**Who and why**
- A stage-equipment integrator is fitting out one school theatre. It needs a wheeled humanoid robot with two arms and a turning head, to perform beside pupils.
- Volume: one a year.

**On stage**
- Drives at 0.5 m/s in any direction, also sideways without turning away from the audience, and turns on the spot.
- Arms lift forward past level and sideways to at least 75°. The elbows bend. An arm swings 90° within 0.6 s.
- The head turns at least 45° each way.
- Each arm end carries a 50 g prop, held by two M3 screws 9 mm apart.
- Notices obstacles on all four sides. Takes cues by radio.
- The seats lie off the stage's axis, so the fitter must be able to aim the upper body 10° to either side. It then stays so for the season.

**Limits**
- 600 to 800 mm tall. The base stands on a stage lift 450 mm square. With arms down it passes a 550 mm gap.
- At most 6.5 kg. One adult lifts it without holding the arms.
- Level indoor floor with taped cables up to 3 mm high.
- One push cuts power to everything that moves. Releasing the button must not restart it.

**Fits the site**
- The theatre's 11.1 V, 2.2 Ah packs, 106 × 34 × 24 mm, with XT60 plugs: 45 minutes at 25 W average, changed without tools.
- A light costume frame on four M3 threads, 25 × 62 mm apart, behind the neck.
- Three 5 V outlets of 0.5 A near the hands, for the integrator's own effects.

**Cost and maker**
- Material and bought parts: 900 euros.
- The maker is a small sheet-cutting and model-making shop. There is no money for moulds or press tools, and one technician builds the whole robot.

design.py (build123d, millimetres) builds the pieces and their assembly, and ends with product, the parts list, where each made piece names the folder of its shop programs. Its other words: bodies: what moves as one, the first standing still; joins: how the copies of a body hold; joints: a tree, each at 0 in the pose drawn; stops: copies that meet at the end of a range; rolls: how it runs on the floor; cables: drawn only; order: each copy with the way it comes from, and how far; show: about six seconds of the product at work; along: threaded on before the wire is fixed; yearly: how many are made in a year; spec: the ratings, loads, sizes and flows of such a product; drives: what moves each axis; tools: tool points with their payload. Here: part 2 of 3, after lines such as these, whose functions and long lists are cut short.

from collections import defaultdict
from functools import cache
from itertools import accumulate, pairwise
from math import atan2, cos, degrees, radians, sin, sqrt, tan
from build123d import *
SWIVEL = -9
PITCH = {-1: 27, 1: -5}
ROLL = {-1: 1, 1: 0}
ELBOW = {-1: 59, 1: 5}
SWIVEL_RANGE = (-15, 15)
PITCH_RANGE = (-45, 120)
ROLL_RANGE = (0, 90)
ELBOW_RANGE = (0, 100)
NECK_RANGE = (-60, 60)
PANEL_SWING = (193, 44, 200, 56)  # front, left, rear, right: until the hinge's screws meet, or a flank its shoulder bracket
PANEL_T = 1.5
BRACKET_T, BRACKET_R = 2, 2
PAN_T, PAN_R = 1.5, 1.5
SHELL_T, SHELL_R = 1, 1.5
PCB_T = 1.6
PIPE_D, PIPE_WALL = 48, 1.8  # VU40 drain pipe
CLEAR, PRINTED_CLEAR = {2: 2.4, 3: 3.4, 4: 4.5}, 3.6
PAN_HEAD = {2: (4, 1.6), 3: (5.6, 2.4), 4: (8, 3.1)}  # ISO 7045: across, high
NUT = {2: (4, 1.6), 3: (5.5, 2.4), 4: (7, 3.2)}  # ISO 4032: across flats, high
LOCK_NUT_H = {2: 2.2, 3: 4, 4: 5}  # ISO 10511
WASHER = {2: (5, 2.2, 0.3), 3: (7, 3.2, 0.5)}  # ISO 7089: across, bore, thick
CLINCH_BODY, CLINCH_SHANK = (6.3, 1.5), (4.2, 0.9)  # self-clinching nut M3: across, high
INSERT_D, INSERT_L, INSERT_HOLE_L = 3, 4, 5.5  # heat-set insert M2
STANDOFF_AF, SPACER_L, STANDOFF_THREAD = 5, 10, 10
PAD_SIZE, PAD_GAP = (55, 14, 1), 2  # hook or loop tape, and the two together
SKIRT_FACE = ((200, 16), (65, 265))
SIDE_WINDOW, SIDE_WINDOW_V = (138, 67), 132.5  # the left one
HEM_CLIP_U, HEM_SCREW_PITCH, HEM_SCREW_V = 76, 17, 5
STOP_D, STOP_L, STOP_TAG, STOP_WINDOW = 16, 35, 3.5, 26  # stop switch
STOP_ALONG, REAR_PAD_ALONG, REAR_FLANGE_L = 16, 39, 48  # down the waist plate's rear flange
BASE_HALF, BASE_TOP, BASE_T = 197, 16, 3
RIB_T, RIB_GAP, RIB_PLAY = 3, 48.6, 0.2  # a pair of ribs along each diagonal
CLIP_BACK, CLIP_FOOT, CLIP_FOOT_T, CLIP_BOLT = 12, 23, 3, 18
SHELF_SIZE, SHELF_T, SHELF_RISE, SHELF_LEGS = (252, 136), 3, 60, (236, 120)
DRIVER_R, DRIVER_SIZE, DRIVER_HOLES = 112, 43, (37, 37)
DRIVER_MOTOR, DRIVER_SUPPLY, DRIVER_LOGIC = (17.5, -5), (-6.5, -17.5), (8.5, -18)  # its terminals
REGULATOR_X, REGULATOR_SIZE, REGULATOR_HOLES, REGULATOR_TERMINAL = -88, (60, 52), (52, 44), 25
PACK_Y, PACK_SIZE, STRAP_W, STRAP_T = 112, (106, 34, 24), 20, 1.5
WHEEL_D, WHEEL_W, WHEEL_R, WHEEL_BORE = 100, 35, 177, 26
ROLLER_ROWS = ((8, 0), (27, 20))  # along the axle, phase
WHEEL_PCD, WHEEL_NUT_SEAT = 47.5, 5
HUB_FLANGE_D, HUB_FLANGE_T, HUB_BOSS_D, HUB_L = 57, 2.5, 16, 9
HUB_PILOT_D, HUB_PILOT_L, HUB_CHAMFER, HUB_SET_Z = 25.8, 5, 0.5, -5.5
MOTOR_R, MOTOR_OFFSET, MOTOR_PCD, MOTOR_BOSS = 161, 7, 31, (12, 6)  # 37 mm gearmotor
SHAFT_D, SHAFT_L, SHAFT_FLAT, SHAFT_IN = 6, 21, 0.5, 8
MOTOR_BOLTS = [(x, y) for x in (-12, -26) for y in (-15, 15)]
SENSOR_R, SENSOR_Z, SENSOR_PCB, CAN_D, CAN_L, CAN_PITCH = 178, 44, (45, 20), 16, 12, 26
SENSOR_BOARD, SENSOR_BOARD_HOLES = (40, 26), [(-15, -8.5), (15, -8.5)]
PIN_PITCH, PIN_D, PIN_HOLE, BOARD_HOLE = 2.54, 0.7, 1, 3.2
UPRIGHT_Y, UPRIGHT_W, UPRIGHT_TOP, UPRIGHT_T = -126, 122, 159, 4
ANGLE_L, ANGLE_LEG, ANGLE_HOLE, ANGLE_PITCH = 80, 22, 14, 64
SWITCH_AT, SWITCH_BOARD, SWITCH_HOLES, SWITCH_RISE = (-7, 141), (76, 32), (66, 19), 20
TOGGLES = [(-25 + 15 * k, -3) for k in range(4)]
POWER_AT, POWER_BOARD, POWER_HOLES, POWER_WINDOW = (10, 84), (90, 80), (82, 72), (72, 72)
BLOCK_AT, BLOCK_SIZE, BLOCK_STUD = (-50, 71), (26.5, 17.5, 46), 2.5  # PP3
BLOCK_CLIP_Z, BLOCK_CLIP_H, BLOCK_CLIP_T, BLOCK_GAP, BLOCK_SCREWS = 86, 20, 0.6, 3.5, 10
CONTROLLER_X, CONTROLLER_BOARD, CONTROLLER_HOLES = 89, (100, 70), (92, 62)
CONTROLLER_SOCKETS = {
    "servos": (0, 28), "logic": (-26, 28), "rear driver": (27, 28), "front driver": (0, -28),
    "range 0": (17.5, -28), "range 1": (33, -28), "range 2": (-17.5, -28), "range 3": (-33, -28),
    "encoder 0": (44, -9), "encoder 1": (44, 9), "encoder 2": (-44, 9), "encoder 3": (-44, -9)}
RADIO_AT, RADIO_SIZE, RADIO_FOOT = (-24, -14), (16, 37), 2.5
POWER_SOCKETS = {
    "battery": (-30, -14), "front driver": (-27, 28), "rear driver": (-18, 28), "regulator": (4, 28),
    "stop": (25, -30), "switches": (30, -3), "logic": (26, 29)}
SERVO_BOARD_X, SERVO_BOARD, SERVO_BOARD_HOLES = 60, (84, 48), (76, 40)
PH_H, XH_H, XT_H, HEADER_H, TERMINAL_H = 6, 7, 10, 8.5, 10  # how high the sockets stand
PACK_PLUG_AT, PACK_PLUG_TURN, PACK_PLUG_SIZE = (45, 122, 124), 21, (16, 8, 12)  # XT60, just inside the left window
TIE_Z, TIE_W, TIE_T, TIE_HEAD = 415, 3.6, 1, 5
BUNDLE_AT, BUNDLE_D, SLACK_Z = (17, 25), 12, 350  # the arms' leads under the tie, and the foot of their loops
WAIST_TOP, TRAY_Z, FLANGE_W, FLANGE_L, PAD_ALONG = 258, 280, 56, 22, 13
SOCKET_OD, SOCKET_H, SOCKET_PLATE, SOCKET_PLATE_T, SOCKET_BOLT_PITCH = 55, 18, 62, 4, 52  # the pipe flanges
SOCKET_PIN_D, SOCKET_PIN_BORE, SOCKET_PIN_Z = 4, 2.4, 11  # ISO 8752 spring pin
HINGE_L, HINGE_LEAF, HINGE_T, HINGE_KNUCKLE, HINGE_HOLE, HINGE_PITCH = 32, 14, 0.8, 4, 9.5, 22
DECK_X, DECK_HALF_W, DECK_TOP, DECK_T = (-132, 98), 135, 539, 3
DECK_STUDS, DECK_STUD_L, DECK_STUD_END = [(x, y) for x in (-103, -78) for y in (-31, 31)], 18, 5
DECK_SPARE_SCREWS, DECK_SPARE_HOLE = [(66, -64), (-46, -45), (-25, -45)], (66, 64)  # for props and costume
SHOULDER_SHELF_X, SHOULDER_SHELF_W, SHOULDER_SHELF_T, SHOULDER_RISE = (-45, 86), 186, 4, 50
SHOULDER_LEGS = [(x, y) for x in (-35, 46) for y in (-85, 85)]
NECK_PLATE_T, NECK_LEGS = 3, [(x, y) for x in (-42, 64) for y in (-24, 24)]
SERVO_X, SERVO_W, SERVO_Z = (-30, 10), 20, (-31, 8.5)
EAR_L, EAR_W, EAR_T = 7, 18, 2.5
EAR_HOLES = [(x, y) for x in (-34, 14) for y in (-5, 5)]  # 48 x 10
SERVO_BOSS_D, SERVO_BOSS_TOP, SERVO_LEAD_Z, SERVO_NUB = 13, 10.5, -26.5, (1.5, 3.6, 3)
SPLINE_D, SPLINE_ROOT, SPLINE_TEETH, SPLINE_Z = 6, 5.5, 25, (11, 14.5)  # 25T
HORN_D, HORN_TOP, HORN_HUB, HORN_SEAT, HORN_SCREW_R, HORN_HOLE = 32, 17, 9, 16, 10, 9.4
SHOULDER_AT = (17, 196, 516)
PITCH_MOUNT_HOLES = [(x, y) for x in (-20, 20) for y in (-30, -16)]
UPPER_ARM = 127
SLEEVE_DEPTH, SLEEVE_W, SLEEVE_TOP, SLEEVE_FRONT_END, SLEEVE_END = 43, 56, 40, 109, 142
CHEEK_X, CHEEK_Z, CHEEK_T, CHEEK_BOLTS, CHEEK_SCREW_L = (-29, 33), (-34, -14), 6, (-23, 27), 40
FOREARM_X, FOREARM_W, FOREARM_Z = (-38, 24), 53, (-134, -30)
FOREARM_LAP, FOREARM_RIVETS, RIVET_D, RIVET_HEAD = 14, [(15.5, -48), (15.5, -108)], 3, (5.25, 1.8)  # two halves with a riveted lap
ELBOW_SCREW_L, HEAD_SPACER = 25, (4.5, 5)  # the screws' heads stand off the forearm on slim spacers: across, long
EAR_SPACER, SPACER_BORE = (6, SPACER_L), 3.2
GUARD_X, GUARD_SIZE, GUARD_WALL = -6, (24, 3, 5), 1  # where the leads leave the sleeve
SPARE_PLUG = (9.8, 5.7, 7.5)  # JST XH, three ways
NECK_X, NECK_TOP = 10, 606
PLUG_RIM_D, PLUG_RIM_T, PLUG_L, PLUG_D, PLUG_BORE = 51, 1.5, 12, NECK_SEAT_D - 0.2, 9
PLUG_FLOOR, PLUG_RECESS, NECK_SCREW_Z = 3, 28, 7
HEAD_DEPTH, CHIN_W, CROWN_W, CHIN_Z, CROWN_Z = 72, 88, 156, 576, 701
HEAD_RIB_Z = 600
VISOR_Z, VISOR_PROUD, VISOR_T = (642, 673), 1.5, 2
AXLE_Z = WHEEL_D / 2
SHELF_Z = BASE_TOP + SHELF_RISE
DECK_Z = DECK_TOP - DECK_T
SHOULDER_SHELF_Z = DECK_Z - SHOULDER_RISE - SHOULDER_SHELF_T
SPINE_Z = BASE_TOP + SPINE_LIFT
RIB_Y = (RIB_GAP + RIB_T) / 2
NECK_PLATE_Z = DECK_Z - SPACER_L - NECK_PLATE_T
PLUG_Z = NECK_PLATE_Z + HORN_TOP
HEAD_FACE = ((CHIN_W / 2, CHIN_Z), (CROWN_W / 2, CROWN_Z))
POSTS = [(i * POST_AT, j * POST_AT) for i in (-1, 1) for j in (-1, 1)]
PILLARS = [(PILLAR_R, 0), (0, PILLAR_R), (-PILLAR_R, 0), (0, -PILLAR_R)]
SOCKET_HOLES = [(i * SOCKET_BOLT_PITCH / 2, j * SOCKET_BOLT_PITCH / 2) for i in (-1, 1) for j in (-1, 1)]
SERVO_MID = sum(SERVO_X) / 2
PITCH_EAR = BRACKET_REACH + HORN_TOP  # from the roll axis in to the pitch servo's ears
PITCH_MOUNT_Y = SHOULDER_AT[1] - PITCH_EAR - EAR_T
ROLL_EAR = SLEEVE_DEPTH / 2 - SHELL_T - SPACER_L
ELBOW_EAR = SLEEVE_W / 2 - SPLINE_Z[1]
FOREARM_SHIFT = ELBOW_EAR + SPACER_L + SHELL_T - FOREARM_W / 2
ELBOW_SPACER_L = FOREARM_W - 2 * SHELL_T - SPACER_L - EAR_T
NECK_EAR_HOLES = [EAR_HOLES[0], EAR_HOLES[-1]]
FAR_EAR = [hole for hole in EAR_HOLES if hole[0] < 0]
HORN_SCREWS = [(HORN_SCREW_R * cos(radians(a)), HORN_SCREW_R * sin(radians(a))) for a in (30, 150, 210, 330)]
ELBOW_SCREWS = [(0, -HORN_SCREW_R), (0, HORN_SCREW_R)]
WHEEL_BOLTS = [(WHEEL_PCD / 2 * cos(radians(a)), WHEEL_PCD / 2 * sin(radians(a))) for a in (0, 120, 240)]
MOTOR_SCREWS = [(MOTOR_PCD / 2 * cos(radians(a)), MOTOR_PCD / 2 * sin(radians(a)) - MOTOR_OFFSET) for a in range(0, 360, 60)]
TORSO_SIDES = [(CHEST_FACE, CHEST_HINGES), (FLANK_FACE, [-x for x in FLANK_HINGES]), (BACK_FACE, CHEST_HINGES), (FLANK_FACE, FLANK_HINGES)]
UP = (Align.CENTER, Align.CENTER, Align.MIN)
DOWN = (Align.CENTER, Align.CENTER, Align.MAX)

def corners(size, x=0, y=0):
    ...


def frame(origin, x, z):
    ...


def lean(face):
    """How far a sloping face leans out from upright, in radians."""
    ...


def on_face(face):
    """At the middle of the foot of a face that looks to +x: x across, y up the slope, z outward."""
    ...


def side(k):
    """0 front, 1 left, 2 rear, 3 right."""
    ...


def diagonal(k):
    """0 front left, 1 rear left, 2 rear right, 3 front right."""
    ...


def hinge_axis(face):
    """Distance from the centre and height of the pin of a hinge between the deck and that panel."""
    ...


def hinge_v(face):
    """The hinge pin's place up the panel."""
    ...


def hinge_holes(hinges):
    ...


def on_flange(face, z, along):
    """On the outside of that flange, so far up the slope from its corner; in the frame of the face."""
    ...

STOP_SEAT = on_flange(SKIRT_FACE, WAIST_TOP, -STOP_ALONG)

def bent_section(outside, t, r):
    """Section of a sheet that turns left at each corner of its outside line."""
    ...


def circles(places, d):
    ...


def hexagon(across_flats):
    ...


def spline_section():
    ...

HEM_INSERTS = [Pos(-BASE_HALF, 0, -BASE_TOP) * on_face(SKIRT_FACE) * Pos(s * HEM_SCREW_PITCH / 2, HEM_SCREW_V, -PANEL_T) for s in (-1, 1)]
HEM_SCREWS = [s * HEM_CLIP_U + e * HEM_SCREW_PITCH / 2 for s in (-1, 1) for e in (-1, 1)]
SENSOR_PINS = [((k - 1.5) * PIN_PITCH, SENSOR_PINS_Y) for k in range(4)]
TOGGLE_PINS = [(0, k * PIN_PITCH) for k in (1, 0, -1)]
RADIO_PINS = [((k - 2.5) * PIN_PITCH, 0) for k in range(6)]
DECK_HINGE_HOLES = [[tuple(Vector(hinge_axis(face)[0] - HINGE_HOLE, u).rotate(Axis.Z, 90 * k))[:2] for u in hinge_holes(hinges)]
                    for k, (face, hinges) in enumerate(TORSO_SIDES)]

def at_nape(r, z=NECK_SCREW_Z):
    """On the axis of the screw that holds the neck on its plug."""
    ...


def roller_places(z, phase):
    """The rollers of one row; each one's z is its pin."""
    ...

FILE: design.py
@cache
def make_servo():
    length = SERVO_X[1] - SERVO_X[0]
    with BuildPart() as servo:
        with BuildSketch(Plane.XY.offset(SERVO_Z[0])), Locations((SERVO_MID, 0)):
            RectangleRounded(length, SERVO_W, 1.5)
        extrude(amount=SERVO_Z[1] - SERVO_Z[0])
        chamfer(servo.edges().group_by(Axis.Z)[-1], 0.8)
        with BuildSketch():
            with Locations((SERVO_MID, 0)):
                RectangleRounded(length + 2 * EAR_L, EAR_W, 2)
            add(circles(EAR_HOLES, 3.5), mode=Mode.SUBTRACT)
        extrude(amount=-EAR_T)
        Cylinder(SERVO_BOSS_D / 2, SERVO_BOSS_TOP, align=UP)
        with Locations((SERVO_X[1], 0, SERVO_LEAD_Z)):
            Box(*SERVO_NUB, align=(Align.MIN, Align.CENTER, Align.CENTER))
        Cylinder(SPLINE_D / 2 + 0.02, SERVO_BOSS_TOP, align=UP, mode=Mode.SUBTRACT)
    return servo.part


@cache
def make_servo_output():
    with BuildPart() as output:
        Cylinder(SPLINE_D / 2, SPLINE_Z[0], align=UP)
        with BuildSketch(Plane.XY.offset(SPLINE_Z[0])):
            add(spline_section())
        extrude(amount=SPLINE_Z[1] - SPLINE_Z[0])
        with Locations((0, 0, SPLINE_Z[1])):
            Hole(3 / 2, 6)  # M3
    return output.part


@cache
def make_servo_horn():
    """Six arms; the same origin as the servo's."""
    with BuildPart() as horn:
        with BuildSketch(Plane.XY.offset(SPLINE_Z[1])):
            Circle(HORN_D / 4 + 0.5)
            with PolarLocations(0, 6, 30):
                Polygon((0, -4.5), (HORN_D / 2 - 2.5, -2.5), (HORN_D / 2 - 2.5, 2.5), (0, 4.5), align=None)
            with PolarLocations(HORN_D / 2 - 2.5, 6, 30):
                Circle(2.5)
            with PolarLocations(HORN_SCREW_R, 6, 30):
                Circle(2.2 / 2, mode=Mode.SUBTRACT)
        extrude(amount=HORN_TOP - SPLINE_Z[1])
        with BuildSketch(Plane.XY.offset(SPLINE_Z[0])):
            Circle(HORN_HUB / 2)
            add(spline_section(), mode=Mode.SUBTRACT)
        extrude(amount=SPLINE_Z[1] - SPLINE_Z[0])
        with Locations((0, 0, HORN_TOP)):
            CounterBoreHole(3.2 / 2, 6.2 / 2, HORN_TOP - HORN_SEAT)
    return horn.part


@cache
def make_range_sensor():
    """Stands on its pins on z = 0 and looks to +y."""
    height = SENSOR_Z - BASE_TOP - SPACER_L - PCB_T
    foot, face = height - SENSOR_PCB[1] / 2, 1
    with BuildPart() as sensor:
        with Locations((0, face, height)):
            Box(SENSOR_PCB[0], PCB_T, SENSOR_PCB[1], align=(Align.CENTER, Align.MAX, Align.CENTER))
        with Locations((0, face - PCB_T, foot)):
            Box(4 * PIN_PITCH, 2.7, 2.5, align=(Align.CENTER, Align.MAX, Align.MIN))
        with Locations(*[(x, y, foot) for x, y in SENSOR_PINS]):
            Cylinder(PIN_D / 2, foot + PCB_T + 1, align=DOWN)
        with BuildSketch(Plane.XZ.offset(-face)), Locations((0, height + 7)):
            SlotOverall(10, 4)  # crystal
        extrude(amount=-3.5)
        with Locations(*[Pos(s * CAN_PITCH / 2, face, height) * Rot(-90, 0, 0) for s in (-1, 1)]):
            Cylinder(CAN_D / 2, CAN_L, align=UP)
            with Locations((0, 0, CAN_L)):
                Cylinder(CAN_D / 2 - 1.7, 2, align=DOWN, mode=Mode.SUBTRACT)
    return sensor.part


@cache
def make_toggle():
    with BuildPart() as toggle:
        Box(5.2, 8.2, 6, align=UP)
        Cylinder(2.4, 10, align=UP)
        with Locations(*TOGGLE_PINS):
            Cylinder(PIN_D / 2, PCB_T + 1, align=DOWN)
        with Locations(Pos(0, 0, 8) * Rot(12, 0, 0)):
            Cone(1, 1.4, 11, align=UP)
    return toggle.part


@cache
def make_motor_driver():
    """Dual H-bridge module: heat sink at +y, supply and logic at -y, a motor at each side."""
    with BuildPart() as driver:
        with BuildSketch():
            Rectangle(DRIVER_SIZE, DRIVER_SIZE)
            add(circles(corners(DRIVER_HOLES), BOARD_HOLE), mode=Mode.SUBTRACT)
        extrude(amount=PCB_T)
        with Locations((0, 0, PCB_T)):
            with Locations((0, 7)):
                Box(23, 3, 24, align=UP)
            with Locations((0, 14.5)), GridLocations(5.4, 0, 5, 1):
                Box(1.4, 13, 24, align=UP)
            with Locations((0, 3.5)):
                Box(20, 4.5, 18, align=UP)
            with Locations(DRIVER_MOTOR, (-DRIVER_MOTOR[0], DRIVER_MOTOR[1])):
                Box(7.5, 10, TERMINAL_H, align=UP)
            with Locations(DRIVER_SUPPLY):
                Box(15, 7.5, TERMINAL_H, align=UP)
            with Locations(DRIVER_LOGIC):
                Box(11, 2.5, HEADER_H, align=UP)
            with Locations((-7, -7), (7, -7)):
                Cylinder(4, 10, align=UP)
    return driver.part


@cache
def make_regulator():
    """Input at -x, output at +x."""
    with BuildPart() as regulator:
        with BuildSketch():
            Rectangle(*REGULATOR_SIZE)
            add(circles(corners(REGULATOR_HOLES), BOARD_HOLE), mode=Mode.SUBTRACT)
        extrude(amount=PCB_T)
        with Locations((0, 0, PCB_T)):
            with Locations((-REGULATOR_TERMINAL, 0), (REGULATOR_TERMINAL, 0)):
                Box(8, 10, TERMINAL_H, align=UP)
            with Locations((0, -20), (0, 20)):
                Box(24, 11, 23, align=UP)
            with Locations(*corners((32, 18))):
                Cylinder(5, 16, align=UP)
            Cylinder(12, 12, align=UP)
    return regulator.part


@cache
def make_radio():
    """Stands on its six pins on z = 0, antenna upward."""
    with BuildPart() as radio:
        Box(len(RADIO_PINS) * PIN_PITCH, PIN_PITCH, RADIO_FOOT, align=UP)
        with Locations((0, 0, RADIO_FOOT)):
            Box(RADIO_SIZE[0], PCB_T, RADIO_SIZE[1], align=UP)
        with Locations((0, PCB_T, RADIO_FOOT + RADIO_SIZE[1])):
            Box(13, PCB_T, 27, align=DOWN)
        with Locations(*RADIO_PINS):
            Cylinder(PIN_D / 2, PCB_T + 1, align=DOWN)
    return radio.part


@cache
def make_battery_pack():
    with BuildPart() as pack:
        Box(*PACK_SIZE, align=UP)
        fillet(pack.edges().filter_by(Axis.Z), 3)
    return pack.part


@cache
def make_battery_strap():
    with BuildPart() as strap:
        with BuildSketch(Plane.YZ), Locations((0, (PACK_SIZE[2] - BASE_T) / 2)):
            RectangleRounded(PACK_SIZE[1] + 2 * STRAP_T, PACK_SIZE[2] + BASE_T + 2 * STRAP_T, STRAP_T)
            Rectangle(PACK_SIZE[1], PACK_SIZE[2] + BASE_T, mode=Mode.SUBTRACT)
        extrude(amount=STRAP_W / 2, both=True)
    return strap.part


@cache
def make_pack_plug():
    """Either half of the pair; they meet at z = 0."""
    with BuildPart() as plug:
        Box(*PACK_PLUG_SIZE, align=UP)
        chamfer(plug.edges().filter_by(Axis.Z).group_by(Axis.X)[-1], 2.5)
    return plug.part


@cache
def make_cable_tie():
    """Drawn round the spine and a bundle of leads at each side."""
    with BuildPart() as tie:
        for grown, mode in ((TIE_T, Mode.ADD), (0, Mode.SUBTRACT)):
            with BuildSketch():
                Circle(PIPE_D / 2 + grown)
                with Locations(*[(BUNDLE_AT[0], s * BUNDLE_AT[1]) for s in (-1, 1)]):
                    Circle(BUNDLE_D / 2 + grown)
                make_hull()
            extrude(amount=TIE_W / 2, both=True, mode=mode)
        with Locations((-PIPE_D / 2 - TIE_T / 2, 0)):
            Box(TIE_HEAD, TIE_HEAD, TIE_HEAD, align=(Align.MAX, Align.CENTER, Align.CENTER))
    return tie.part


BLOCK_STUDS = [(-6.35, 0), (6.35, 0)]  # PP3 snap terminals


@cache
def make_block_battery():
    with BuildPart() as battery:
        Box(*BLOCK_SIZE, align=UP)
        fillet(battery.edges().filter_by(Axis.Z), 2)
        with BuildSketch(Plane.XY.offset(BLOCK_SIZE[2])):
            add(circles(BLOCK_STUDS, 6))
        extrude(amount=BLOCK_STUD)
    return battery.part


@cache
def make_battery_snap():
    with BuildPart() as snap:
        with BuildSketch():
            SlotOverall(24, 12)
        extrude(amount=BLOCK_STUD + 1)
        with BuildSketch():
            add(circles(BLOCK_STUDS, 6))
        extrude(amount=BLOCK_STUD, mode=Mode.SUBTRACT)
    return snap.part


@cache
def make_battery_clip():
    """Its back lies on z = 0."""
    half, depth = BLOCK_SIZE[0] / 2 + BLOCK_CLIP_T, BLOCK_GAP + BLOCK_SIZE[1] - 2
    with BuildPart() as clip:
        with BuildSketch(Plane.XZ):
            add(bent_section([(-half, depth), (-half, 0), (half, 0), (half, depth)], BLOCK_CLIP_T, 1))
        extrude(amount=BLOCK_CLIP_H / 2, both=True)
        with GridLocations(0, BLOCK_SCREWS, 1, 2):
            Hole(CLEAR[3] / 2)
    return clip.part


@cache
def make_stop_switch():
    """Its bezel lies on z = 0."""
    with BuildPart() as switch:
        Cylinder(10, 4, align=UP)
        Cylinder(STOP_D / 2, 12, align=DOWN)
        Box(11, 10, 28, align=DOWN)
        with Locations((-STOP_TAG, 0), (STOP_TAG, 0)):
            Box(0.5, 2.8, STOP_L, align=DOWN)
        with Locations((0, 0, 4)):
            Hole(5.05, 8)
    return switch.part


@cache
def make_stop_button():
    with BuildPart() as button:
        with Locations((0, 0, 9)):
            Cylinder(12, 8, align=UP)
        fillet(button.edges().sort_by(Axis.Z)[-1], 4)
        with Locations((0, 0, 9)):
            Cylinder(5, 9, align=DOWN)
    return button.part


@cache
def make_stop_nut():
    with BuildPart() as nut:
        extrude(hexagon(19), amount=4)
        Hole(STOP_D / 2)
    return nut.part


def hinge_half(knuckles, others):
    """The pin lies along x; the leaf goes to +y, and its face is at half the knuckle above the pin."""
    r, third = HINGE_KNUCKLE / 2, HINGE_L / 3
    with BuildPart() as half:
        with BuildSketch(Plane.XY.offset(r)):
            Rectangle(HINGE_L, HINGE_LEAF, align=(Align.CENTER, Align.MIN))
            with Locations(*[(k * third, 0) for k in others]):
                Rectangle(third + 0.2, 2 * r + 0.4, mode=Mode.SUBTRACT)
            add(circles([(x, HINGE_HOLE) for x in hinge_holes([0])], 3.2), mode=Mode.SUBTRACT)
        extrude(amount=-HINGE_T)
        with Locations(*[Pos(k * third, 0, 0) * Rot(0, 90, 0) for k in knuckles]):
            Cylinder(r - 0.01, third - 0.2)
    return half.part


@cache
def make_hinge_leaf():
    with BuildPart() as leaf:
        add(hinge_half((-1, 1), (0,)))
        Cylinder(1, HINGE_L, rotation=(0, 90, 0))
    return leaf.part


@cache
def make_hinge_flap():
    with BuildPart() as flap:
        add(hinge_half((0,), (-1, 1)))
        Cylinder(1.03, HINGE_L, rotation=(0, 90, 0), mode=Mode.SUBTRACT)
    return flap.part


@cache
def make_pad():
    with BuildPart() as pad:
        Box(*PAD_SIZE, align=UP)
    return pad.part


@cache
def make_spare_plug():
    """The lead comes in at z = 0."""
    with BuildPart() as plug:
        Box(*SPARE_PLUG, align=UP)
        with Locations((0, 0, SPARE_PLUG[2])), GridLocations(2.5, 0, 3, 1):
            Box(1, 1, 4, align=DOWN, mode=Mode.SUBTRACT)
    return plug.part


@cache
def make_standoff(length):
    with BuildPart() as standoff:
        extrude(hexagon(STANDOFF_AF), amount=length)
        with Locations((0, 0, length), Rot(180, 0, 0)):
            Cylinder(3 / 2, min(STANDOFF_THREAD, length), align=DOWN, mode=Mode.SUBTRACT)  # M3
    return standoff.part


@cache
def make_deck_stud():
    with BuildPart() as stud:
        extrude(hexagon(STANDOFF_AF), amount=DECK_STUD_L)
        Cylinder(3 / 2, DECK_STUD_L + DECK_STUD_END, align=UP)  # M3
        Cylinder(3 / 2, STANDOFF_THREAD, align=UP, mode=Mode.SUBTRACT)
    return stud.part


@cache
def make_screw(d, length):
    across, high = PAN_HEAD[d]
    with BuildPart() as screw:
        Cylinder(across / 2, high, align=UP)
        fillet(screw.edges().sort_by(Axis.Z)[-1], high / 2)
        Cylinder(d / 2, length, align=DOWN)
        with Locations((0, 0, high)), PolarLocations(0, 2, angular_range=180):
            Box(across / 2, across / 8, high / 2, align=DOWN, mode=Mode.SUBTRACT)
    return screw.part


@cache
def make_cheek_screw():
    with BuildPart() as screw:
        Cylinder(5.5 / 2, 3, align=UP)
        Cylinder(3 / 2, CHEEK_SCREW_L, align=DOWN)
        with BuildSketch(Plane.XY.offset(3)):
            add(hexagon(2.5))
        extrude(amount=-1.3, mode=Mode.SUBTRACT)
    return screw.part


@cache
def make_spacer(d, length):
    with BuildPart() as spacer:
        Cylinder(d / 2, length, align=UP)
        Hole(SPACER_BORE / 2)
    return spacer.part


@cache
def make_spring_pin():
    """As driven in, with its slot closed."""
    with BuildPart() as pin:
        Cylinder(SOCKET_PIN_D / 2, SOCKET_OD)
        chamfer(pin.edges().filter_by(GeomType.CIRCLE), 0.4)
        Hole(SOCKET_PIN_BORE / 2)
    return pin.part


@cache
def make_edge_guard():
    """Sits astride a sheet whose edge lies along x, at z = 0."""
    with BuildPart() as guard:
        with Locations((0, 0, GUARD_WALL)):
            Box(*GUARD_SIZE, align=DOWN)
        fillet(guard.edges().filter_by(Axis.X).group_by(Axis.Z)[-1], GUARD_WALL)
        Box(GUARD_SIZE[0], SHELL_T, GUARD_SIZE[2], align=DOWN, mode=Mode.SUBTRACT)
    return guard.part


@cache
def make_rivet():
    r, (across, high), grip = RIVET_D / 2, RIVET_HEAD, 2 * SHELL_T
    dome = ((across / 2) ** 2 + high ** 2) / (2 * high)
    with BuildPart() as rivet:
        with BuildSketch(Plane.XZ):
            with BuildLine():
                Polyline((across / 2, 0), (r, 0), (r, -grip), (across / 2, -grip))
                RadiusArc((across / 2, -grip), (0, -grip - high), dome)
                Line((0, -grip - high), (0, high))
                RadiusArc((0, high), (across / 2, 0), dome)
            make_face()
        revolve(axis=Axis.Z)
    return rivet.part


@cache
def make_nut(d):
    with BuildPart() as nut:
        extrude(hexagon(NUT[d][0]), amount=NUT[d][1])
        Hole(d / 2)
    return nut.part


@cache
def make_lock_nut(d):
    with BuildPart() as nut:
        extrude(hexagon(NUT[d][0]), amount=NUT[d][1])
        Cylinder(0.47 * NUT[d][0], LOCK_NUT_H[d], align=UP)
        fillet(nut.edges().sort_by(Axis.Z)[-1], d / 8)
        Hole(d / 2)
    return nut.part


@cache
def make_clinch_nut():
    with BuildPart() as nut:
        Cylinder(CLINCH_BODY[0] / 2, CLINCH_BODY[1], align=UP)
        Cylinder(CLINCH_SHANK[0] / 2, CLINCH_SHANK[1], align=DOWN)
        Hole(3 / 2)  # M3
    return nut.part


@cache
def make_insert():
    with BuildPart() as insert:
        Cylinder(INSERT_D / 2, INSERT_L, align=DOWN)
        Hole(2 / 2)  # M2
    return insert.part


@cache
def make_washer(d):
    across, bore, thick = WASHER[d]
    with BuildPart() as washer:
        Cylinder(across / 2, thick, align=UP)
        Hole(bore / 2)
    return washer.part


@cache
def make_set_screw():
    with BuildPart() as screw:
        Cylinder(4 / 2, 5, align=DOWN)
        chamfer(screw.edges().sort_by(Axis.Z)[0], 0.45)
        extrude(hexagon(2), amount=-2, mode=Mode.SUBTRACT)
    return screw.part


# ======================================================================= Where the copies go, and in what order
PLACES, BODIES, JOINS, JOINTS, DRIVES, TYRES = defaultdict(list), defaultdict(list), [], [], [], []
OVER = Rot(180, 0, 0)
GROUND = Location()
LOCKED = ", thread lock"
ARM_NAME = {-1: "right", 1: "left"}
DIAGONAL_NAME = ("front left", "rear left", "rear right", "front right")
SIDE_NAME = ("front", "left", "rear", "right")

TORSO = Rot(0, 0, SWIVEL)
SHOULDER = {s: TORSO * Pos(SHOULDER_AT[0], s * SHOULDER_AT[1], SHOULDER_AT[2]) * Rot(0, -PITCH[s], 0) for s in (-1, 1)}
UPPER = {s: SHOULDER[s] * Rot(s * ROLL[s], 0, 0) for s in (-1, 1)}
FORE = {s: UPPER[s] * Pos(0, 0, -UPPER_ARM) * Rot(0, -ELBOW[s], 0) for s in (-1, 1)}
PITCH_SERVO = {s: TORSO * frame((SHOULDER_AT[0], s * (SHOULDER_AT[1] - PITCH_EAR), SHOULDER_AT[2]), (1, 0, 0), (0, s, 0)) for s in (-1, 1)}
ROLL_SERVO = {s: UPPER[s] * frame((ROLL_EAR, 0, 0), (0, 0, 1), (1, 0, 0)) for s in (-1, 1)}
ELBOW_SERVO = {s: FORE[s] * frame((0, s * ELBOW_EAR, 0), (0, 0, 1), (0, s, 0)) for s in (-1, 1)}
NECK_SERVO = TORSO * Pos(NECK_X, 0, NECK_PLATE_Z)
AXLE = [diagonal(k) * frame((0, 0, AXLE_Z), (0, 1, 0), (1, 0, 0)) for k in range(4)]
SKIRT = [side(k) * on_face(SKIRT_FACE) for k in range(4)]
SENSOR_SEAT = [side(k) * Pos(SENSOR_R, 0, BASE_TOP) * Rot(0, 0, -90) for k in range(4)]
DRIVER_SEAT = {k: side(k) * Pos(DRIVER_R, 0, BASE_TOP) * Rot(0, 0, -90) for k in (0, 2)}
CONTROLLER_SEAT = Pos(CONTROLLER_X, 0, SHELF_Z + SHELF_T) * Rot(0, 0, 90)
REGULATOR_SEAT = Pos(REGULATOR_X, 0, SHELF_Z + SHELF_T) * Rot(0, 0, 90)
SERVO_BOARD_SEAT = TORSO * frame((SERVO_BOARD_X, 0, SHOULDER_SHELF_Z), (0, 1, 0), (0, 0, -1))
UPRIGHT = frame((0, UPRIGHT_Y, 0), (1, 0, 0), (0, -1, 0))  # its outer face: x, height, outward
POWER = UPRIGHT * Pos(*POWER_AT, PCB_T) * Rot(0, 180, 0)
BLOCK = Pos(BLOCK_AT[0], UPRIGHT_Y - BLOCK_GAP - BLOCK_SIZE[1] / 2, BLOCK_AT[1])
STOP = SKIRT[2] * STOP_SEAT
PACK_PLUG = Pos(*PACK_PLUG_AT) * Rot(0, 0, -PACK_PLUG_TURN) * Rot(-90, 0, 0)  # z points to the pack's side


def point(place, *xyz):
    return [round(v, 3) for v in (place * Pos(*xyz)).position]


def direction(place, *xyz):
    return [round(v, 6) for v in ((place * Pos(*xyz)).position - place.position).normalized()]


def fit(piece, place, body):
    """One more copy of a piece; gives its name."""
    PLACES[piece].append(place)
    BODIES[body].append(name := f"{piece}-{len(PLACES[piece])}")
    return name


def put(copies, place=GROUND, travel=40, way=(0, 0, 1)):
    """A step of the assembly: the copies come from that way of the place."""
    return {"put": [copies] if isinstance(copies, str) else copies, "from": direction(place, *way), "travel": travel}


def unit(name, steps, place=GROUND, travel=60, way=(0, 0, 1)):
    return [{"group": name, "steps": steps}, put(f"@{name}", place, travel, way)]


def screws(face, holes, d, length, body, lock=LOCKED):
    """Screws whose heads bear on the face; those that go into tapped metal get thread lock."""
    return put([fit(f"Screw M{d}x{length}{lock}", face * Pos(*hole), body) for hole in holes], face, length + 5)


def nuts(face, holes, d, body, travel=15, kind="Lock nut"):
    return put([fit(f"{kind} M{d}", face * Pos(*hole), body) for hole in holes], face, travel)


def pressed_in(piece, places, host, body):
    """Clinch nuts or inserts on one face of their host."""
    copies = [fit(piece, at, body) for at in places]
    JOINS.extend([copy, host, "press"] for copy in copies)
    return put(copies, places[0], 8)


def behind(face, holes, grip):
    """The same holes, seen from the far side of the grip."""
    return face * Pos(0, 0, -grip) * OVER, [(x, -y) for x, y in holes]


def bolts(face, holes, d, length, grip, body, kind="Lock nut", lock=""):
    return [screws(face, holes, d, length, body, lock), nuts(*behind(face, holes, grip), d, body, length, kind)]


def bolts_from_below(face, holes, foot_t, length):
    """Through the base plate and a foot on it, with only their heads toward the floor."""
    return bolts(*behind(face, holes, foot_t + BASE_T), 3, length, foot_t + BASE_T, "base")


def standoffs(face, holes, length, plate_t, body):
    """Standoffs on a face, screwed from behind its plate."""
    posts = put([fit(f"Standoff M3x{length}", face * Pos(*hole), body) for hole in holes], face, 20)
    return [posts, screws(*behind(face, holes, plate_t), 3, 8, body)]


def board_on(piece, seat, holes, plate_t, body, module=None, module_at=(0, 0)):
    """A board on standoffs; a module is soldered into it first."""
    top = seat * Pos(0, 0, SPACER_L + PCB_T)
    board = fit(piece, seat * Pos(0, 0, SPACER_L), body)
    placing = [put(board, seat)]
    if module:
        soldered = fit(module, top * Pos(*module_at), body)
        JOINS.append([soldered, board, "solder"])
        placing = unit(board.lower(), [*placing, put(soldered, seat)], seat)
    return [*standoffs(seat, holes, SPACER_L, plate_t, body), *placing, screws(top, holes, 3, 6, body)]


def flange_on(place, plate_t, length):
    """Three steps: a pipe flange is put on, bolted to its plate, and pinned to the spine."""
    flange, pin = fit("Pipe flange", place, "torso"), fit("Spring pin", place * Pos(0, 0, SOCKET_PIN_Z) * Rot(90, 0, 0), "torso")
    JOINS.extend([[flange, "Spine-1", "glue"], [pin, flange, "press"]])
    return (put(flange, place), bolts(place * Pos(0, 0, SOCKET_PLATE_T), SOCKET_HOLES, 3, length, SOCKET_PLATE_T + plate_t, "torso"),
            put(pin, place, SOCKET_OD + 5, (0, 1, 0)))


def drive(name, on, moves, place, way, span, by, rated, peak, speed):
    JOINTS.append({"name": name, "type": "hinge", "on": on, "moves": moves, "at": point(place, 0, 0, 0), "axis": direction(place, *way)}
                  | ({"range": span} if span else {}))
    DRIVES.append({"joint": name, "by": by, "rated": rated, "peak": peak, "speed": speed})


def servo(kind, case, case_body, horn, horn_body):
    return [fit(f"{kind} servo", case, case_body), fit(f"{kind} servo output", horn, horn_body)]


def wheel_drive(k):
    body = f"{DIAGONAL_NAME[k]} wheel"
    face, wheel = AXLE[k] * Pos(0, 0, MOTOR_R), AXLE[k] * Pos(0, 0, WHEEL_R)
    foot = diagonal(k) * Pos(MOTOR_R, 0, BASE_TOP + BRACKET_T)
    steps = [put(fit("Motor bracket", diagonal(k) * Pos(MOTOR_R, 0, AXLE_Z), "base")), *bolts_from_below(foot, MOTOR_BOLTS, BRACKET_T, 10)]
    motor = [fit("Gearmotor", face, "base"), fit("Gearmotor shaft", face, body)]
    steps += [{"put": motor, "path": [[25 * v for v in direction(face, 0, 0, -1)], [0, 0, 60]]},
              screws(face * Pos(0, 0, BRACKET_T), MOTOR_SCREWS, 3, 6, "base")]
    rim = fit("Omni wheel", wheel, body)
    rollers = [fit("Omni roller", wheel * at, body) for row in ROLLER_ROWS for at in roller_places(*row)]
    aside = [put([rim, *rollers], wheel), put(fit("Wheel hub", wheel, body), wheel, 30, (0, 0, -1)),
             put([fit("Lock nut M4", wheel * Pos(x, y, WHEEL_W - WHEEL_NUT_SEAT) * Rot(0, 0, 30), body) for x, y in WHEEL_BOLTS], wheel, 15),
             screws(*behind(wheel, WHEEL_BOLTS, HUB_FLANGE_T), 4, 45, body, "")]
    steps += unit(body, aside, wheel, 80)
    for turn, tip in ((Rot(-90, 0, 0), SHAFT_D / 2 - SHAFT_FLAT), (Rot(0, -90, 0), SHAFT_D / 2 - 0.01)):
        at = wheel * Pos(0, 0, HUB_SET_Z) * turn * Pos(0, 0, tip + 5)
        steps.append(put(fit(f"Set screw M4x5{LOCKED}", at, body), at, 12))
    drive(body, "base", body, wheel, (0, 0, 1), None, motor, 0.3, 0.8, 660)  # on the 8 to 9 V that the driver leaves of 11.1
    TYRES.append([body, rim, *rollers])  # each roller also spins freely on its pin
    return steps

def base_side(k):
    """Two hem clips and a range sensor."""
    steps = []
    for u in (-HEM_CLIP_U, HEM_CLIP_U):
        at = side(k) * Pos(BASE_HALF, u, BASE_TOP)
        clip = fit("Hem clip", at, "base")
        steps += unit(clip.lower(), [put(clip), pressed_in("Insert M2x4", [at * seat for seat in HEM_INSERTS], clip, "base")], travel=40)
    steps += bolts_from_below(side(k) * Pos(BASE_HALF - CLIP_BOLT, 0, BASE_TOP + CLIP_FOOT_T), [(0, -HEM_CLIP_U), (0, HEM_CLIP_U)], CLIP_FOOT_T, 12)
    return [*steps, *board_on("Sensor board", SENSOR_SEAT[k], SENSOR_BOARD_HOLES, BASE_T, "base", "Range sensor")]


def switch_panel():
    back, corner = UPRIGHT * Pos(0, 0, -UPRIGHT_T), Pos(0, UPRIGHT_Y + UPRIGHT_T, BASE_TOP)
    angle, ends = fit("Upright angle", corner, "base"), (-ANGLE_PITCH / 2, ANGLE_PITCH / 2)
    nutted = [put(angle), pressed_in("Clinch nut M3", [corner * Pos(x, ANGLE_HOLE, BRACKET_T) for x in ends], angle, "base"),
              pressed_in("Clinch nut M3", [corner * Pos(x, BRACKET_T, ANGLE_HOLE) * Rot(-90, 0, 0) for x in ends], angle, "base")]
    steps = [put(fit("Switch upright", back * Pos(0, BASE_TOP), "base"), UPRIGHT), *unit("upright angle", nutted, UPRIGHT, 30, (0, 0, -1)),
             screws(UPRIGHT, [(x, BASE_TOP + ANGLE_HOLE) for x in ends], 3, 8, "base"),
             put(fit("Power board", POWER, "base"), UPRIGHT),
             *bolts(UPRIGHT * Pos(*POWER_AT, PCB_T), corners(POWER_HOLES), 3, 10, PCB_T + UPRIGHT_T, "base")]
    at = UPRIGHT * Pos(BLOCK_AT[0], BLOCK_CLIP_Z)
    clip, clip_holes = fit("Battery clip", at, "base"), [(0, s * BLOCK_SCREWS / 2) for s in (-1, 1)]
    steps += [put(clip, UPRIGHT), *bolts(at * Pos(0, 0, BLOCK_CLIP_T), clip_holes, 3, 8, BLOCK_CLIP_T + UPRIGHT_T, "base", "Nut", LOCKED)]
    seat = UPRIGHT * Pos(*SWITCH_AT)
    top = seat * Pos(0, 0, SWITCH_RISE + PCB_T)
    board = fit("Switch board", seat * Pos(0, 0, SWITCH_RISE), "base")
    toggles = [fit(piece, top * Pos(*at), "base") for piece, at in zip(["Toggle switch"] * 3 + ["Start switch"], TOGGLES)]
    JOINS.extend([toggle, board, "solder"] for toggle in toggles)
    steps += [*standoffs(seat, corners(SWITCH_HOLES), SWITCH_RISE, UPRIGHT_T, "base"),
              *unit("switch board", [put(board, UPRIGHT), put(toggles, UPRIGHT, 20)], UPRIGHT), screws(top, corners(SWITCH_HOLES), 3, 6, "base")]
    return [*unit("switch panel", steps, travel=160), screws(*behind(corner, [(x, ANGLE_HOLE) for x in ends], BASE_T), 3, 8, "base")]


def base():
    plate, floor = fit("Base plate", Pos(0, 0, BASE_TOP - BASE_T), "base"), Pos(0, 0, BASE_TOP)
    steps = [{"put": [plate]}]
    for k, piece in enumerate(("Lower rib", "Upper rib")):
        ribs = [fit(piece, diagonal(k) * Pos(0, s * RIB_Y + RIB_T / 2, BASE_TOP) * Rot(90, 0, 0), "base") for s in (-1, 1)]
        JOINS.extend([rib, plate, "glue"] for rib in ribs)
        steps.append(put(ribs))
    for k in range(4):
        steps += wheel_drive(k)
    for k in range(4):
        steps += base_side(k)
    for seat in DRIVER_SEAT.values():
        steps += board_on("Motor driver", seat, corners(DRIVER_HOLES), BASE_T, "base")
    steps += [*switch_panel(), *standoffs(floor, corners(SHELF_LEGS), SHELF_RISE, BASE_T, "base")]
    shelf = [put(fit("Shelf", Pos(0, 0, SHELF_Z), "base")),
             *board_on("Controller board", CONTROLLER_SEAT, corners(CONTROLLER_HOLES), SHELF_T, "base", "Radio module", RADIO_AT),
             *board_on("Servo regulator", REGULATOR_SEAT, corners(REGULATOR_HOLES), SHELF_T, "base")]
    return [*steps, *unit("shelf", shelf, travel=100), screws(Pos(0, 0, SHELF_Z + SHELF_T), corners(SHELF_LEGS), 3, 8, "base"),
            put([fit("Post", floor * Pos(*at), "base") for at in POSTS], travel=150), screws(*behind(floor, POSTS, BASE_T), 3, 10, "base")]


def waist():
    """Four screws clamp the tray on the pillars, and keep it captive when they are slack; they are reached under the raised panels."""
    top, slots = Pos(0, 0, WAIST_TOP), Pos(0, 0, TRAY_Z + PAN_T)
    plate = [put(fit("Waist plate", top, "base")), put([fit("Waist pillar", top * Pos(*at), "base") for at in PILLARS]),
             screws(*behind(top, PILLARS, PAN_T), 3, 8, "base"), put([fit("Stop switch", STOP, "base"), fit("Stop button", STOP, "base")], STOP, 50),
             put(fit("Stop switch nut", STOP * Pos(0, 0, -PAN_T) * OVER, "base"), STOP, 40, (0, 0, -1))]
    pan = fit("Torso tray", TORSO * Pos(0, 0, TRAY_Z), "torso")
    placing, bolting, pinning = flange_on(TORSO * slots, PAN_T, 12)
    column = [placing, put(fit("Spine", TORSO * Pos(0, 0, SPINE_Z), "torso"), travel=220, way=(0, 0, -1)), pinning,
              put(pan, travel=280, way=(0, 0, -1)), *bolting]
    washers = [fit("Washer M3", slots * Pos(*at), "base") for at in PILLARS]
    locks = [fit("Waist lock screw", slots * Pos(*at, WASHER[3][2]), "base") for at in PILLARS]
    steps = [*unit("waist plate", plate), screws(top, POSTS, 3, 8, "base"), *unit("column", column, travel=280), put(washers, travel=10), put(locks, travel=15)]
    JOINTS.append({"name": "waist swivel", "type": "hinge", "on": "base", "moves": "torso", "at": [0, 0, WAIST_TOP], "axis": [0, 0, 1],
                   "range": [a - SWIVEL for a in SWIVEL_RANGE], "holds_by": [washers[0], pan]})
    return steps, [{"joint": "waist swivel", "at": a - SWIVEL, "between": [pan, locks[0]]} for a in SWIVEL_RANGE]


PITCH_HORN = {s: SHOULDER[s] * frame((0, -s * PITCH_EAR, 0), (1, 0, 0), (0, s, 0)) for s in (-1, 1)}
PITCH_DRIVE = {s: [f"Shoulder servo-{n}", f"Shoulder servo output-{n}"] for s, n in ((-1, 1), (1, 2))}


def shoulders():
    """The deck with all that hangs under it, fixed on the spine."""
    top, under = TORSO * Pos(0, 0, DECK_TOP), TORSO * Pos(0, 0, DECK_Z)
    steps = [put(fit("Deck", under, "torso")), put([fit("Deck standoff", top * Pos(*at), "torso") for at in DECK_STUDS]),
             screws(*behind(top, DECK_STUDS, DECK_T), 3, 8, "torso"), *bolts(top, DECK_SPARE_SCREWS, 3, 8, DECK_T, "torso")]
    for s in (-1, 1):
        at = TORSO * Pos(SHOULDER_AT[0] + SERVO_MID, s * PITCH_MOUNT_Y, SHOULDER_AT[2]) * Rot(0, 0, 90 - 90 * s)
        mount, flange = fit("Pitch mount", at, "torso"), at * Pos(0, 0, DECK_Z - SHOULDER_AT[2])
        pitch = [put(mount), pressed_in("Clinch nut M3", [flange * Pos(x, y, -BRACKET_T) * OVER for x, y in PITCH_MOUNT_HOLES], mount, "torso"),
                 put(servo("Shoulder", PITCH_SERVO[s], "torso", PITCH_HORN[s], f"{ARM_NAME[s]} shoulder"), PITCH_SERVO[s], 50),
                 *bolts(PITCH_SERVO[s], EAR_HOLES, 3, 10, EAR_T + BRACKET_T, "torso")]
        steps += [*unit(f"{ARM_NAME[s]} pitch drive", pitch, way=(0, 0, -1)), screws(flange * Pos(0, 0, DECK_T), PITCH_MOUNT_HOLES, 3, 8, "torso")]
    motor = servo("Standard", NECK_SERVO, "torso", NECK_SERVO, "head")
    drive("neck", "torso", "head", NECK_SERVO, (0, 0, 1), list(NECK_RANGE), motor, 0.27, 0.54, 90)
    plate = TORSO * Pos(0, 0, NECK_PLATE_Z)
    neck = [put(fit("Neck plate", plate, "torso")), put(motor, way=(0, 0, -1)),
            *bolts(*behind(NECK_SERVO, NECK_EAR_HOLES, EAR_T), 3, 10, EAR_T + NECK_PLATE_T, "torso"),
            *standoffs(plate * Pos(0, 0, NECK_PLATE_T), NECK_LEGS, SPACER_L, NECK_PLATE_T, "torso")]
    steps += [*unit("neck drive", neck, way=(0, 0, -1)), screws(top, NECK_LEGS, 3, 6, "torso")]
    shelf = TORSO * Pos(0, 0, SHOULDER_SHELF_Z)
    placing, bolting, pinning = flange_on(shelf * OVER, SHOULDER_SHELF_T, 14)
    lower = [put(fit("Shoulder shelf", shelf, "torso")), placing, *bolting,
             *board_on("Servo board", SERVO_BOARD_SEAT, corners(SERVO_BOARD_HOLES), SHOULDER_SHELF_T, "torso"),
             *standoffs(shelf * Pos(0, 0, SHOULDER_SHELF_T), SHOULDER_LEGS, SHOULDER_RISE, SHOULDER_SHELF_T, "torso")]
    steps += [*unit("shoulder shelf", lower, way=(0, 0, -1), travel=70), screws(top, SHOULDER_LEGS, 3, 8, "torso")]
    tie = fit("Cable tie", TORSO * Pos(0, 0, TIE_Z), "torso")
    JOINS.append([tie, "Spine-1", "tie"])
    return [*unit("shoulders", steps, travel=50), pinning, {"put": [tie], "in_place": "tied"}]


def pads(at, flange, flange_body, panel, panel_body):
    """Hook tape on a flange and loop tape on its panel."""
    hook, loop = fit("Hook pad", at, flange_body), fit("Loop pad", at * Pos(0, 0, PAD_GAP) * OVER, panel_body)
    JOINS.extend([[hook, flange, "glue"], [loop, panel, "glue"]])
    return hook, loop


def skirt():
    """Each panel comes off by itself, with four screws and a pull at its pads."""
    steps = []
    for k, piece in ((1, "Skirt side"), (3, "Skirt side"), (0, "Skirt front"), (2, "Skirt rear")):
        panel = fit(piece, SKIRT[k] * Pos(0, 0, -PANEL_T), "base")
        seat = on_flange(SKIRT_FACE, WAIST_TOP, -(REAR_PAD_ALONG if k == 2 else PAD_ALONG))
        hook, loop = pads(SKIRT[k] * seat, "Waist plate-1", "base", panel, "base")
        aside = [put(panel, SKIRT[k]), put(loop, SKIRT[k], 10, (0, 0, -1))]
        steps += [put(hook, SKIRT[k], 10), *unit(f"{SIDE_NAME[k]} skirt panel", aside, SKIRT[k], 80),
                  put([fit("Hem screw", SKIRT[k] * Pos(u, HEM_SCREW_V), "base") for u in HEM_SCREWS], SKIRT[k], 15)]
    return steps


def hinge_nut(k, x, y):
    """A nut under the deck, brought in through the side or the window that is still open; at the bench its panel is simply swung up"""
    s = 1 if y > 0 else -1
    moves = {0: [(0, s * 92 - y, -8), (-300, 0, 0)], 2: [(35, s * 50 - y, -8), (0, 0, -60), (-100, 0, 0)]}.get(k, [(150 if x > 0 else -150, 0, 0)])
    return {"put": [fit("Nut M3", TORSO * Pos(x, y, DECK_Z - HINGE_T) * OVER, "torso")], "path": [[0, 0, -8], *[point(TORSO, *move) for move in moves]]}


def torso_panels():
    """Each swings up on two hinges once its foot is pulled off the pads; a flank waits for its arm to be raised."""
    steps = []
    for k, piece in ((1, "Flank panel"), (3, "Flank panel"), (0, "Chest panel"), (2, "Back panel")):
        (face, hinges), turned, body = TORSO_SIDES[k], TORSO * side(k), f"{SIDE_NAME[k]} panel"
        outside, (r, z) = turned * on_face(face), hinge_axis(face)
        panel = fit(piece, outside * (Rot(0, 180, 0) if k == 1 else Pos(0, 0, -PANEL_T)), body)
        hook, loop = pads(outside * on_flange(face, TRAY_Z, PAD_ALONG), "Torso tray-1", "torso", panel, body)
        aside = [put(panel, outside), put(loop, outside, 10, (0, 0, -1))]
        for u in hinges:
            flap = fit("Hinge flap", outside * Pos(u, hinge_v(face), -PANEL_T - HINGE_KNUCKLE / 2) * Rot(0, 0, 180), body)
            aside.append(put([flap, fit("Hinge leaf", turned * frame((r, u, z), (0, 1, 0), (0, 0, 1)), "torso")], outside, 30, (0, 0, -1)))
        holes = [(u, hinge_v(face) - HINGE_HOLE) for u in hinge_holes(hinges)]
        aside += bolts(*behind(outside, holes, PANEL_T + HINGE_T), 3, 6, PANEL_T + HINGE_T, body, "Nut")
        steps += [put(hook, outside, 10), *unit(body, aside, turned, 80, (1, 0, 0)),
                  screws(TORSO * Pos(0, 0, DECK_TOP), DECK_HINGE_HOLES[k], 3, 8, "torso"), *[hinge_nut(k, *hole) for hole in DECK_HINGE_HOLES[k]]]
        JOINTS.append({"name": body, "type": "hinge", "on": "torso", "moves": body, "at": point(turned, r, 0, z), "axis": direction(turned, 0, -1, 0),
                       "range": [0, PANEL_SWING[k]], "holds_by": [hook, loop]}
                      | ({"after": {f"{SIDE_NAME[k]} shoulder roll": ROLL_RANGE[1] - ROLL[2 - k]}} if k % 2 else {}))
    return steps


def horn_on(place, body, way, t, holes=HORN_SCREWS, length=8, washer=0):
    """A horn bolted to a piece of thickness t, which lies under it (way 1) or over it (-1). Washers keep the bolts' ends off the servo."""
    top = place * Pos(0, 0, HORN_TOP + t * (way < 0))
    steps = [put(fit("Servo horn", place, body), place, 20, (0, 0, way))]
    if washer:
        steps.append(put([fit("Washer M2", top * Pos(*hole), body) for hole in holes], top, 5))
    return steps + bolts(top * Pos(0, 0, washer), holes, 2, length, HORN_TOP - SPLINE_Z[1] + t + washer, body)


def horn_screw(place, body):
    return screws(place * Pos(0, 0, HORN_SEAT), [(0, 0)], 3, 6, body)


def arm(s):
    name = ARM_NAME[s]
    shoulder, upper, fore = f"{name} shoulder", f"{name} upper arm", f"{name} forearm"
    roll_horn = SHOULDER[s] * frame((ROLL_EAR, 0, 0), (0, 1, 0), (1, 0, 0))
    elbow_horn = UPPER[s] * frame((0, s * ELBOW_EAR, -UPPER_ARM), (-s, 0, 0), (0, s, 0))
    bracket = [put(fit("Shoulder bracket", SHOULDER[s] * Rot(90 - 90 * s, 0, 0), shoulder)),
               *horn_on(PITCH_HORN[s], shoulder, -1, BRACKET_T), *horn_on(roll_horn, shoulder, 1, BRACKET_T, washer=WASHER[2][2])]
    steps = [*unit(shoulder, bracket, PITCH_HORN[s], 30), horn_screw(PITCH_HORN[s], shoulder)]

    elbow = servo("Standard", ELBOW_SERVO[s], fore, elbow_horn, upper)
    tube, ear = FORE[s] * Pos(0, s * FOREARM_SHIFT, 0), ELBOW_SERVO[s]
    shell, back = fit("Forearm front", tube, fore), fit("Forearm back", tube, fore)
    outer, inner = (shell, back)[::-s]
    outer_wall, inward = ear * Pos(0, 0, SPACER_L + SHELL_T), (0, 0, -1)
    heads, short, long = ([fit(piece, place * Pos(*hole), fore) for hole in FAR_EAR] for piece, place in (
        ("Head spacer", outer_wall), ("Ear spacer", ear), ("Elbow spacer", ear * Pos(0, 0, -EAR_T - ELBOW_SPACER_L))))
    # The servo is screwed to the open outer half; the inner half then closes the forearm, which is riveted last
    lower = [put(outer), put(heads, ear, 10), screws(outer_wall * Pos(0, 0, HEAD_SPACER[1]), FAR_EAR, 3, ELBOW_SCREW_L, fore),
             *[put(layer, ear, 70, inward) for layer in (short, elbow, long, inner)], screws(*behind(outer_wall, FAR_EAR, FOREARM_W), 3, 6, fore),
             put([fit("Rivet", tube * Pos(x, FOREARM_W / 2, z) * Rot(-90, 0, 0), fore) for x, z in FOREARM_RIVETS], tube, 10, (0, 1, 0))]

    roll = servo("Shoulder", ROLL_SERVO[s], upper, roll_horn, shoulder)
    box, guard = fit("Sleeve", UPPER[s], upper), fit("Edge guard", UPPER[s] * Pos(GUARD_X, -s * (SLEEVE_W - SHELL_T) / 2, -SLEEVE_TOP), upper)
    JOINS.append([guard, box, "glue"])
    sleeve = [put(box), put(guard, UPPER[s], 10), *horn_on(elbow_horn, upper, 1, SHELL_T, ELBOW_SCREWS, 6)]
    whole = [put(roll), put([fit(f"Standoff M3x{SPACER_L}", ROLL_SERVO[s] * Pos(*hole), upper) for hole in FAR_EAR], ROLL_SERVO[s], 20),
             screws(*behind(ROLL_SERVO[s], FAR_EAR, EAR_T), 3, 6, upper), *unit(f"{name} sleeve", sleeve, UPPER[s], 50, (0, 0, -1)),
             screws(ROLL_SERVO[s] * Pos(0, 0, SPACER_L + SHELL_T), FAR_EAR, 3, 6, upper)]
    for e in (-1, 1):
        cheek = UPPER[s] * Pos(0, e * (SERVO_W + CHEEK_T) / 2 + CHEEK_T / 2, sum(CHEEK_Z) / 2) * Rot(90, 0, 0)
        whole.append(put(fit("Servo cheek", cheek, upper), UPPER[s], 30, (0, e, 0)))
    seat = UPPER[s] * frame((0, -s * (SERVO_W / 2 + CHEEK_T), sum(CHEEK_Z) / 2), (1, 0, 0), (0, -s, 0))
    whole += [put([fit("Cheek screw", seat * Pos(x, 0), upper) for x in CHEEK_BOLTS], seat, CHEEK_SCREW_L + 5),
              nuts(*behind(seat, [(x, 0) for x in CHEEK_BOLTS], SERVO_W + 2 * CHEEK_T), 3, upper), {"group": fore, "steps": lower},
              {"put": [f"@{fore}"], "path": [[6 * v for v in direction(UPPER[s], 0, -s, 0)], [60 * v for v in direction(FORE[s], 0, 0, -1)]]},
              horn_screw(elbow_horn, upper)]
    steps += [{"group": f"{name} arm", "steps": whole},
              {"put": [f"@{name} arm"], "path": [[7 * v for v in direction(UPPER[s], -1, 0, 0)], [45 * v for v in direction(UPPER[s], 0, 0, -1)],
                                                 [90 * v for v in direction(UPPER[s], 0, s, 0)]]},
              horn_screw(roll_horn, shoulder)]

    drive(f"{name} shoulder pitch", "torso", shoulder, SHOULDER[s], (0, -1, 0), [a - PITCH[s] for a in PITCH_RANGE], PITCH_DRIVE[s], 0.75, 1.5, 300)
    drive(f"{name} shoulder roll", shoulder, upper, UPPER[s], (s, 0, 0), [a - ROLL[s] for a in ROLL_RANGE], roll, 0.75, 1.5, 300)
    drive(f"{name} elbow", upper, fore, FORE[s], (0, -1, 0), [a - ELBOW[s] for a in ELBOW_RANGE], elbow, 0.27, 0.54, 300)
    return steps, {"on": shell, "at": point(FORE[s], FOREARM_X[1], s * FOREARM_SHIFT, FOREARM_Z[0]), "payload_kg": 0.05}


def head():
    """Head and neck lift off together after one screw at the nape, which bares the horn screw."""
    axis = TORSO * Pos(NECK_X, 0, 0)
    foot = axis * Pos(0, 0, PLUG_Z)
    plug, pipe = fit("Neck plug", foot, "head"), fit("Neck", foot * Pos(0, 0, PLUG_RIM_T), "head")
    seat = [put(plug), pressed_in("Insert M2x4", [foot * at_nape(PLUG_D / 2 - 0.1)], plug, "head"), *horn_on(NECK_SERVO, "head", -1, PLUG_FLOOR)]
    steps = [*unit("neck plug", seat, travel=30), horn_screw(NECK_SERVO, "head")]
    faces = [axis * side(k) * frame((HEAD_DEPTH / 2 - PANEL_T, 0, CHIN_Z), (0, 1, 0), (1, 0, 0)) for k in (0, 2)]
    front, back = (fit("Head face", at, "head") for at in faces)
    floor, rib, lid = (fit(piece, axis * Pos(0, 0, z), "head") for piece, z in (("Head floor", CHIN_Z), ("Head rib", HEAD_RIB_Z), ("Head lid", CROWN_Z)))
    sides = [fit("Head side", axis * side(k) * on_face(HEAD_FACE) * Pos(0, 0, -PANEL_T), "head") for k in (1, 3)]
    visor = fit("Visor", faces[0] * Pos(0, VISOR_Z[0] - CHIN_Z, PANEL_T), "head")
    JOINS.extend([[floor, pipe, "glue"], [rib, pipe, "glue"], [visor, front, "glue"]])
    JOINS.extend([face, other, "glue"] for face in (front, back) for other in (floor, rib, lid, *sides))
    box = [put(back), put([floor, rib], faces[0], 80), *[put(wall, faces[0], 80) for wall in sides], put(front, faces[0]), put(lid), put(visor, faces[0]),
           put(pipe, way=(0, 0, -1))]
    return [*steps, *unit("head", box, travel=30), screws(foot * at_nape(PIPE_D / 2), [(0, 0)], 2, 6, "head", "")]


def block_battery():
    """Pushed into its clip from the right, with that skirt panel off."""
    block, snap = fit("Block battery", BLOCK, "base"), fit("Battery snap", BLOCK * Pos(0, 0, BLOCK_SIZE[2]), "base")
    JOINS.extend([["Battery clip-1", block, "clamp"], [snap, block, "press"]])  # the snap's sprung studs pull off by hand
    return unit("block battery", [put(block), put(snap, travel=20)], UPRIGHT)


def pack():
    """Goes in last, through the left window."""
    cells, strap = (fit(piece, Pos(0, PACK_Y, BASE_TOP), "base") for piece in ("Battery pack", "Battery strap"))
    JOINS.extend([[strap, cells, "tie"], [strap, "Base plate-1", "tie"]])
    lift = SIDE_WINDOW_V * cos(lean(SKIRT_FACE)) - PACK_SIZE[2]
    return [{"put": [cells], "path": [[0, 0, lift], [0, BASE_HALF - PACK_Y, 0]]}, {"put": [strap], "in_place": "tied"},
            put([fit("Pack plug", PACK_PLUG, "base"), fit("Pack socket", PACK_PLUG * OVER, "base")], way=(0, 1, 0))]


ORDER = base()
waist_steps, STOPS = waist()
ORDER += [*waist_steps, *shoulders(), *block_battery(), *skirt(), *torso_panels()]
TOOLS = []
for arm_side in (-1, 1):
    arm_steps, tip = arm(arm_side)
    ORDER += arm_steps
    TOOLS.append(tip)
ORDER += [*head(), *pack()]

# ======================================================================= Harness
# Supply, 11.1 V, 15 A at peak: protected pack > XT60 pair in the left window > a 1.5 mm2 pair > power board. There each of the two drive rails has a
#   10 A fuse, a 10 A relay and a soft-start transistor: the relay closes without load, and either of the two cuts the rail.
# Wheel rail, 11.1 V 5.6 A at peak: a 1 mm2 pair to each motor driver, 2 x 2 A > a 0.5 mm2 pair to each gearmotor, 1.4 A at stall.
# Servo rail, 5 V 20 A: a 1 mm2 pair, 8.2 A at peak > servo regulator, set to 5.2 V > a 2.5 mm2 pair up the spine > XT60 on the servo board > a resettable
#   fuse and a three-core lead to each servo, 1 A at its rated load and 2 A at stall. Seven stalled servos and three spare leads of 0.5 A take 15.5 A.
# Stop circuit, 11.1 V 80 mA: 0.5 A fuse > stop switch > spring-return start toggle > latch relay, which holds itself and feeds the wheel and servo
#   toggles > coils. The stop switch, a pulled pack, or a controller that is off or in reset drops the latch, and only the start toggle sets it again.
#   The controller reads the latch and both relay contacts.
# Logic rail, 5 V 0.25 A: the pack, after that 0.5 A fuse, or the 9 V block while the pack is out, each through a diode > logic toggle > logic lead >
#   step-down module on the controller, which measures its input. Controller > radio module, for cues, halt and new routines; six cores to each motor
#   driver (its own 5 V jumper is off), four to each Hall encoder, four to each range sensor, three up the spine to the servo board's pulse chip.
# No axis has a brake. The three spare leads end in free plugs.
CABLES = []
PAIR, RIBBON, SLEEVED = ("red plastic", "black plastic"), ("white plastic", "red plastic", "black plastic"), ("grey plastic",)
WORLD_X, WORLD_Y = (1, 0, 0), (0, 1, 0)


def way(body, place, *points):
    return [(body, (place * Pos(*at)).position) for at in points]


def run(*points):
    return way("base", GROUND, *points)


def socket(body, seat, at, height, straight=6):
    """The last two points of a lead that is plugged in on a board."""
    return way(body, seat * Pos(*at, PCB_T + height), (0, 0, straight), (0, 0, 0))


def lead(d, finishes, route, across=(1, 1, 1)):
    """Wires side by side along one route."""
    chords = [(b - a).normalized() for (_, a), (_, b) in pairwise(route)]
    headings = [(m + n).normalized() for m, n in zip([chords[0], *chords], [*chords, chords[-1]])]
    sides = list(accumulate(headings, lambda last, t: (last - t * last.dot(t)).normalized(), initial=Vector(across)))[1:]
    for n, finish in enumerate(finishes):
        shift = (n - (len(finishes) - 1) / 2) * (d + 0.05)
        CABLES.append({"d": d, "finish": finish, "through": [[body, [round(v, 2) for v in at + beside * shift], [round(v, 3) for v in heading]]
                                                             for (body, at), heading, beside in zip(route, headings, sides)]})


def on_controller(name, height=XH_H):
    return socket("base", CONTROLLER_SEAT * Pos(0, 0, SPACER_L), CONTROLLER_SOCKETS[name], height)


def on_power(name, height):
    return socket("base", POWER, POWER_SOCKETS[name], height)[::-1]


def on_driver(k, at, height=TERMINAL_H):
    return socket("base", DRIVER_SEAT[k] * Pos(0, 0, SPACER_L), at, height)


def on_regulator(end):
    return socket("base", REGULATOR_SEAT * Pos(0, 0, SPACER_L), (end * REGULATOR_TERMINAL, 0), TERMINAL_H)


def on_servo_board(at, height):
    return socket("torso", SERVO_BOARD_SEAT * Pos(0, 0, SPACER_L), at, height)
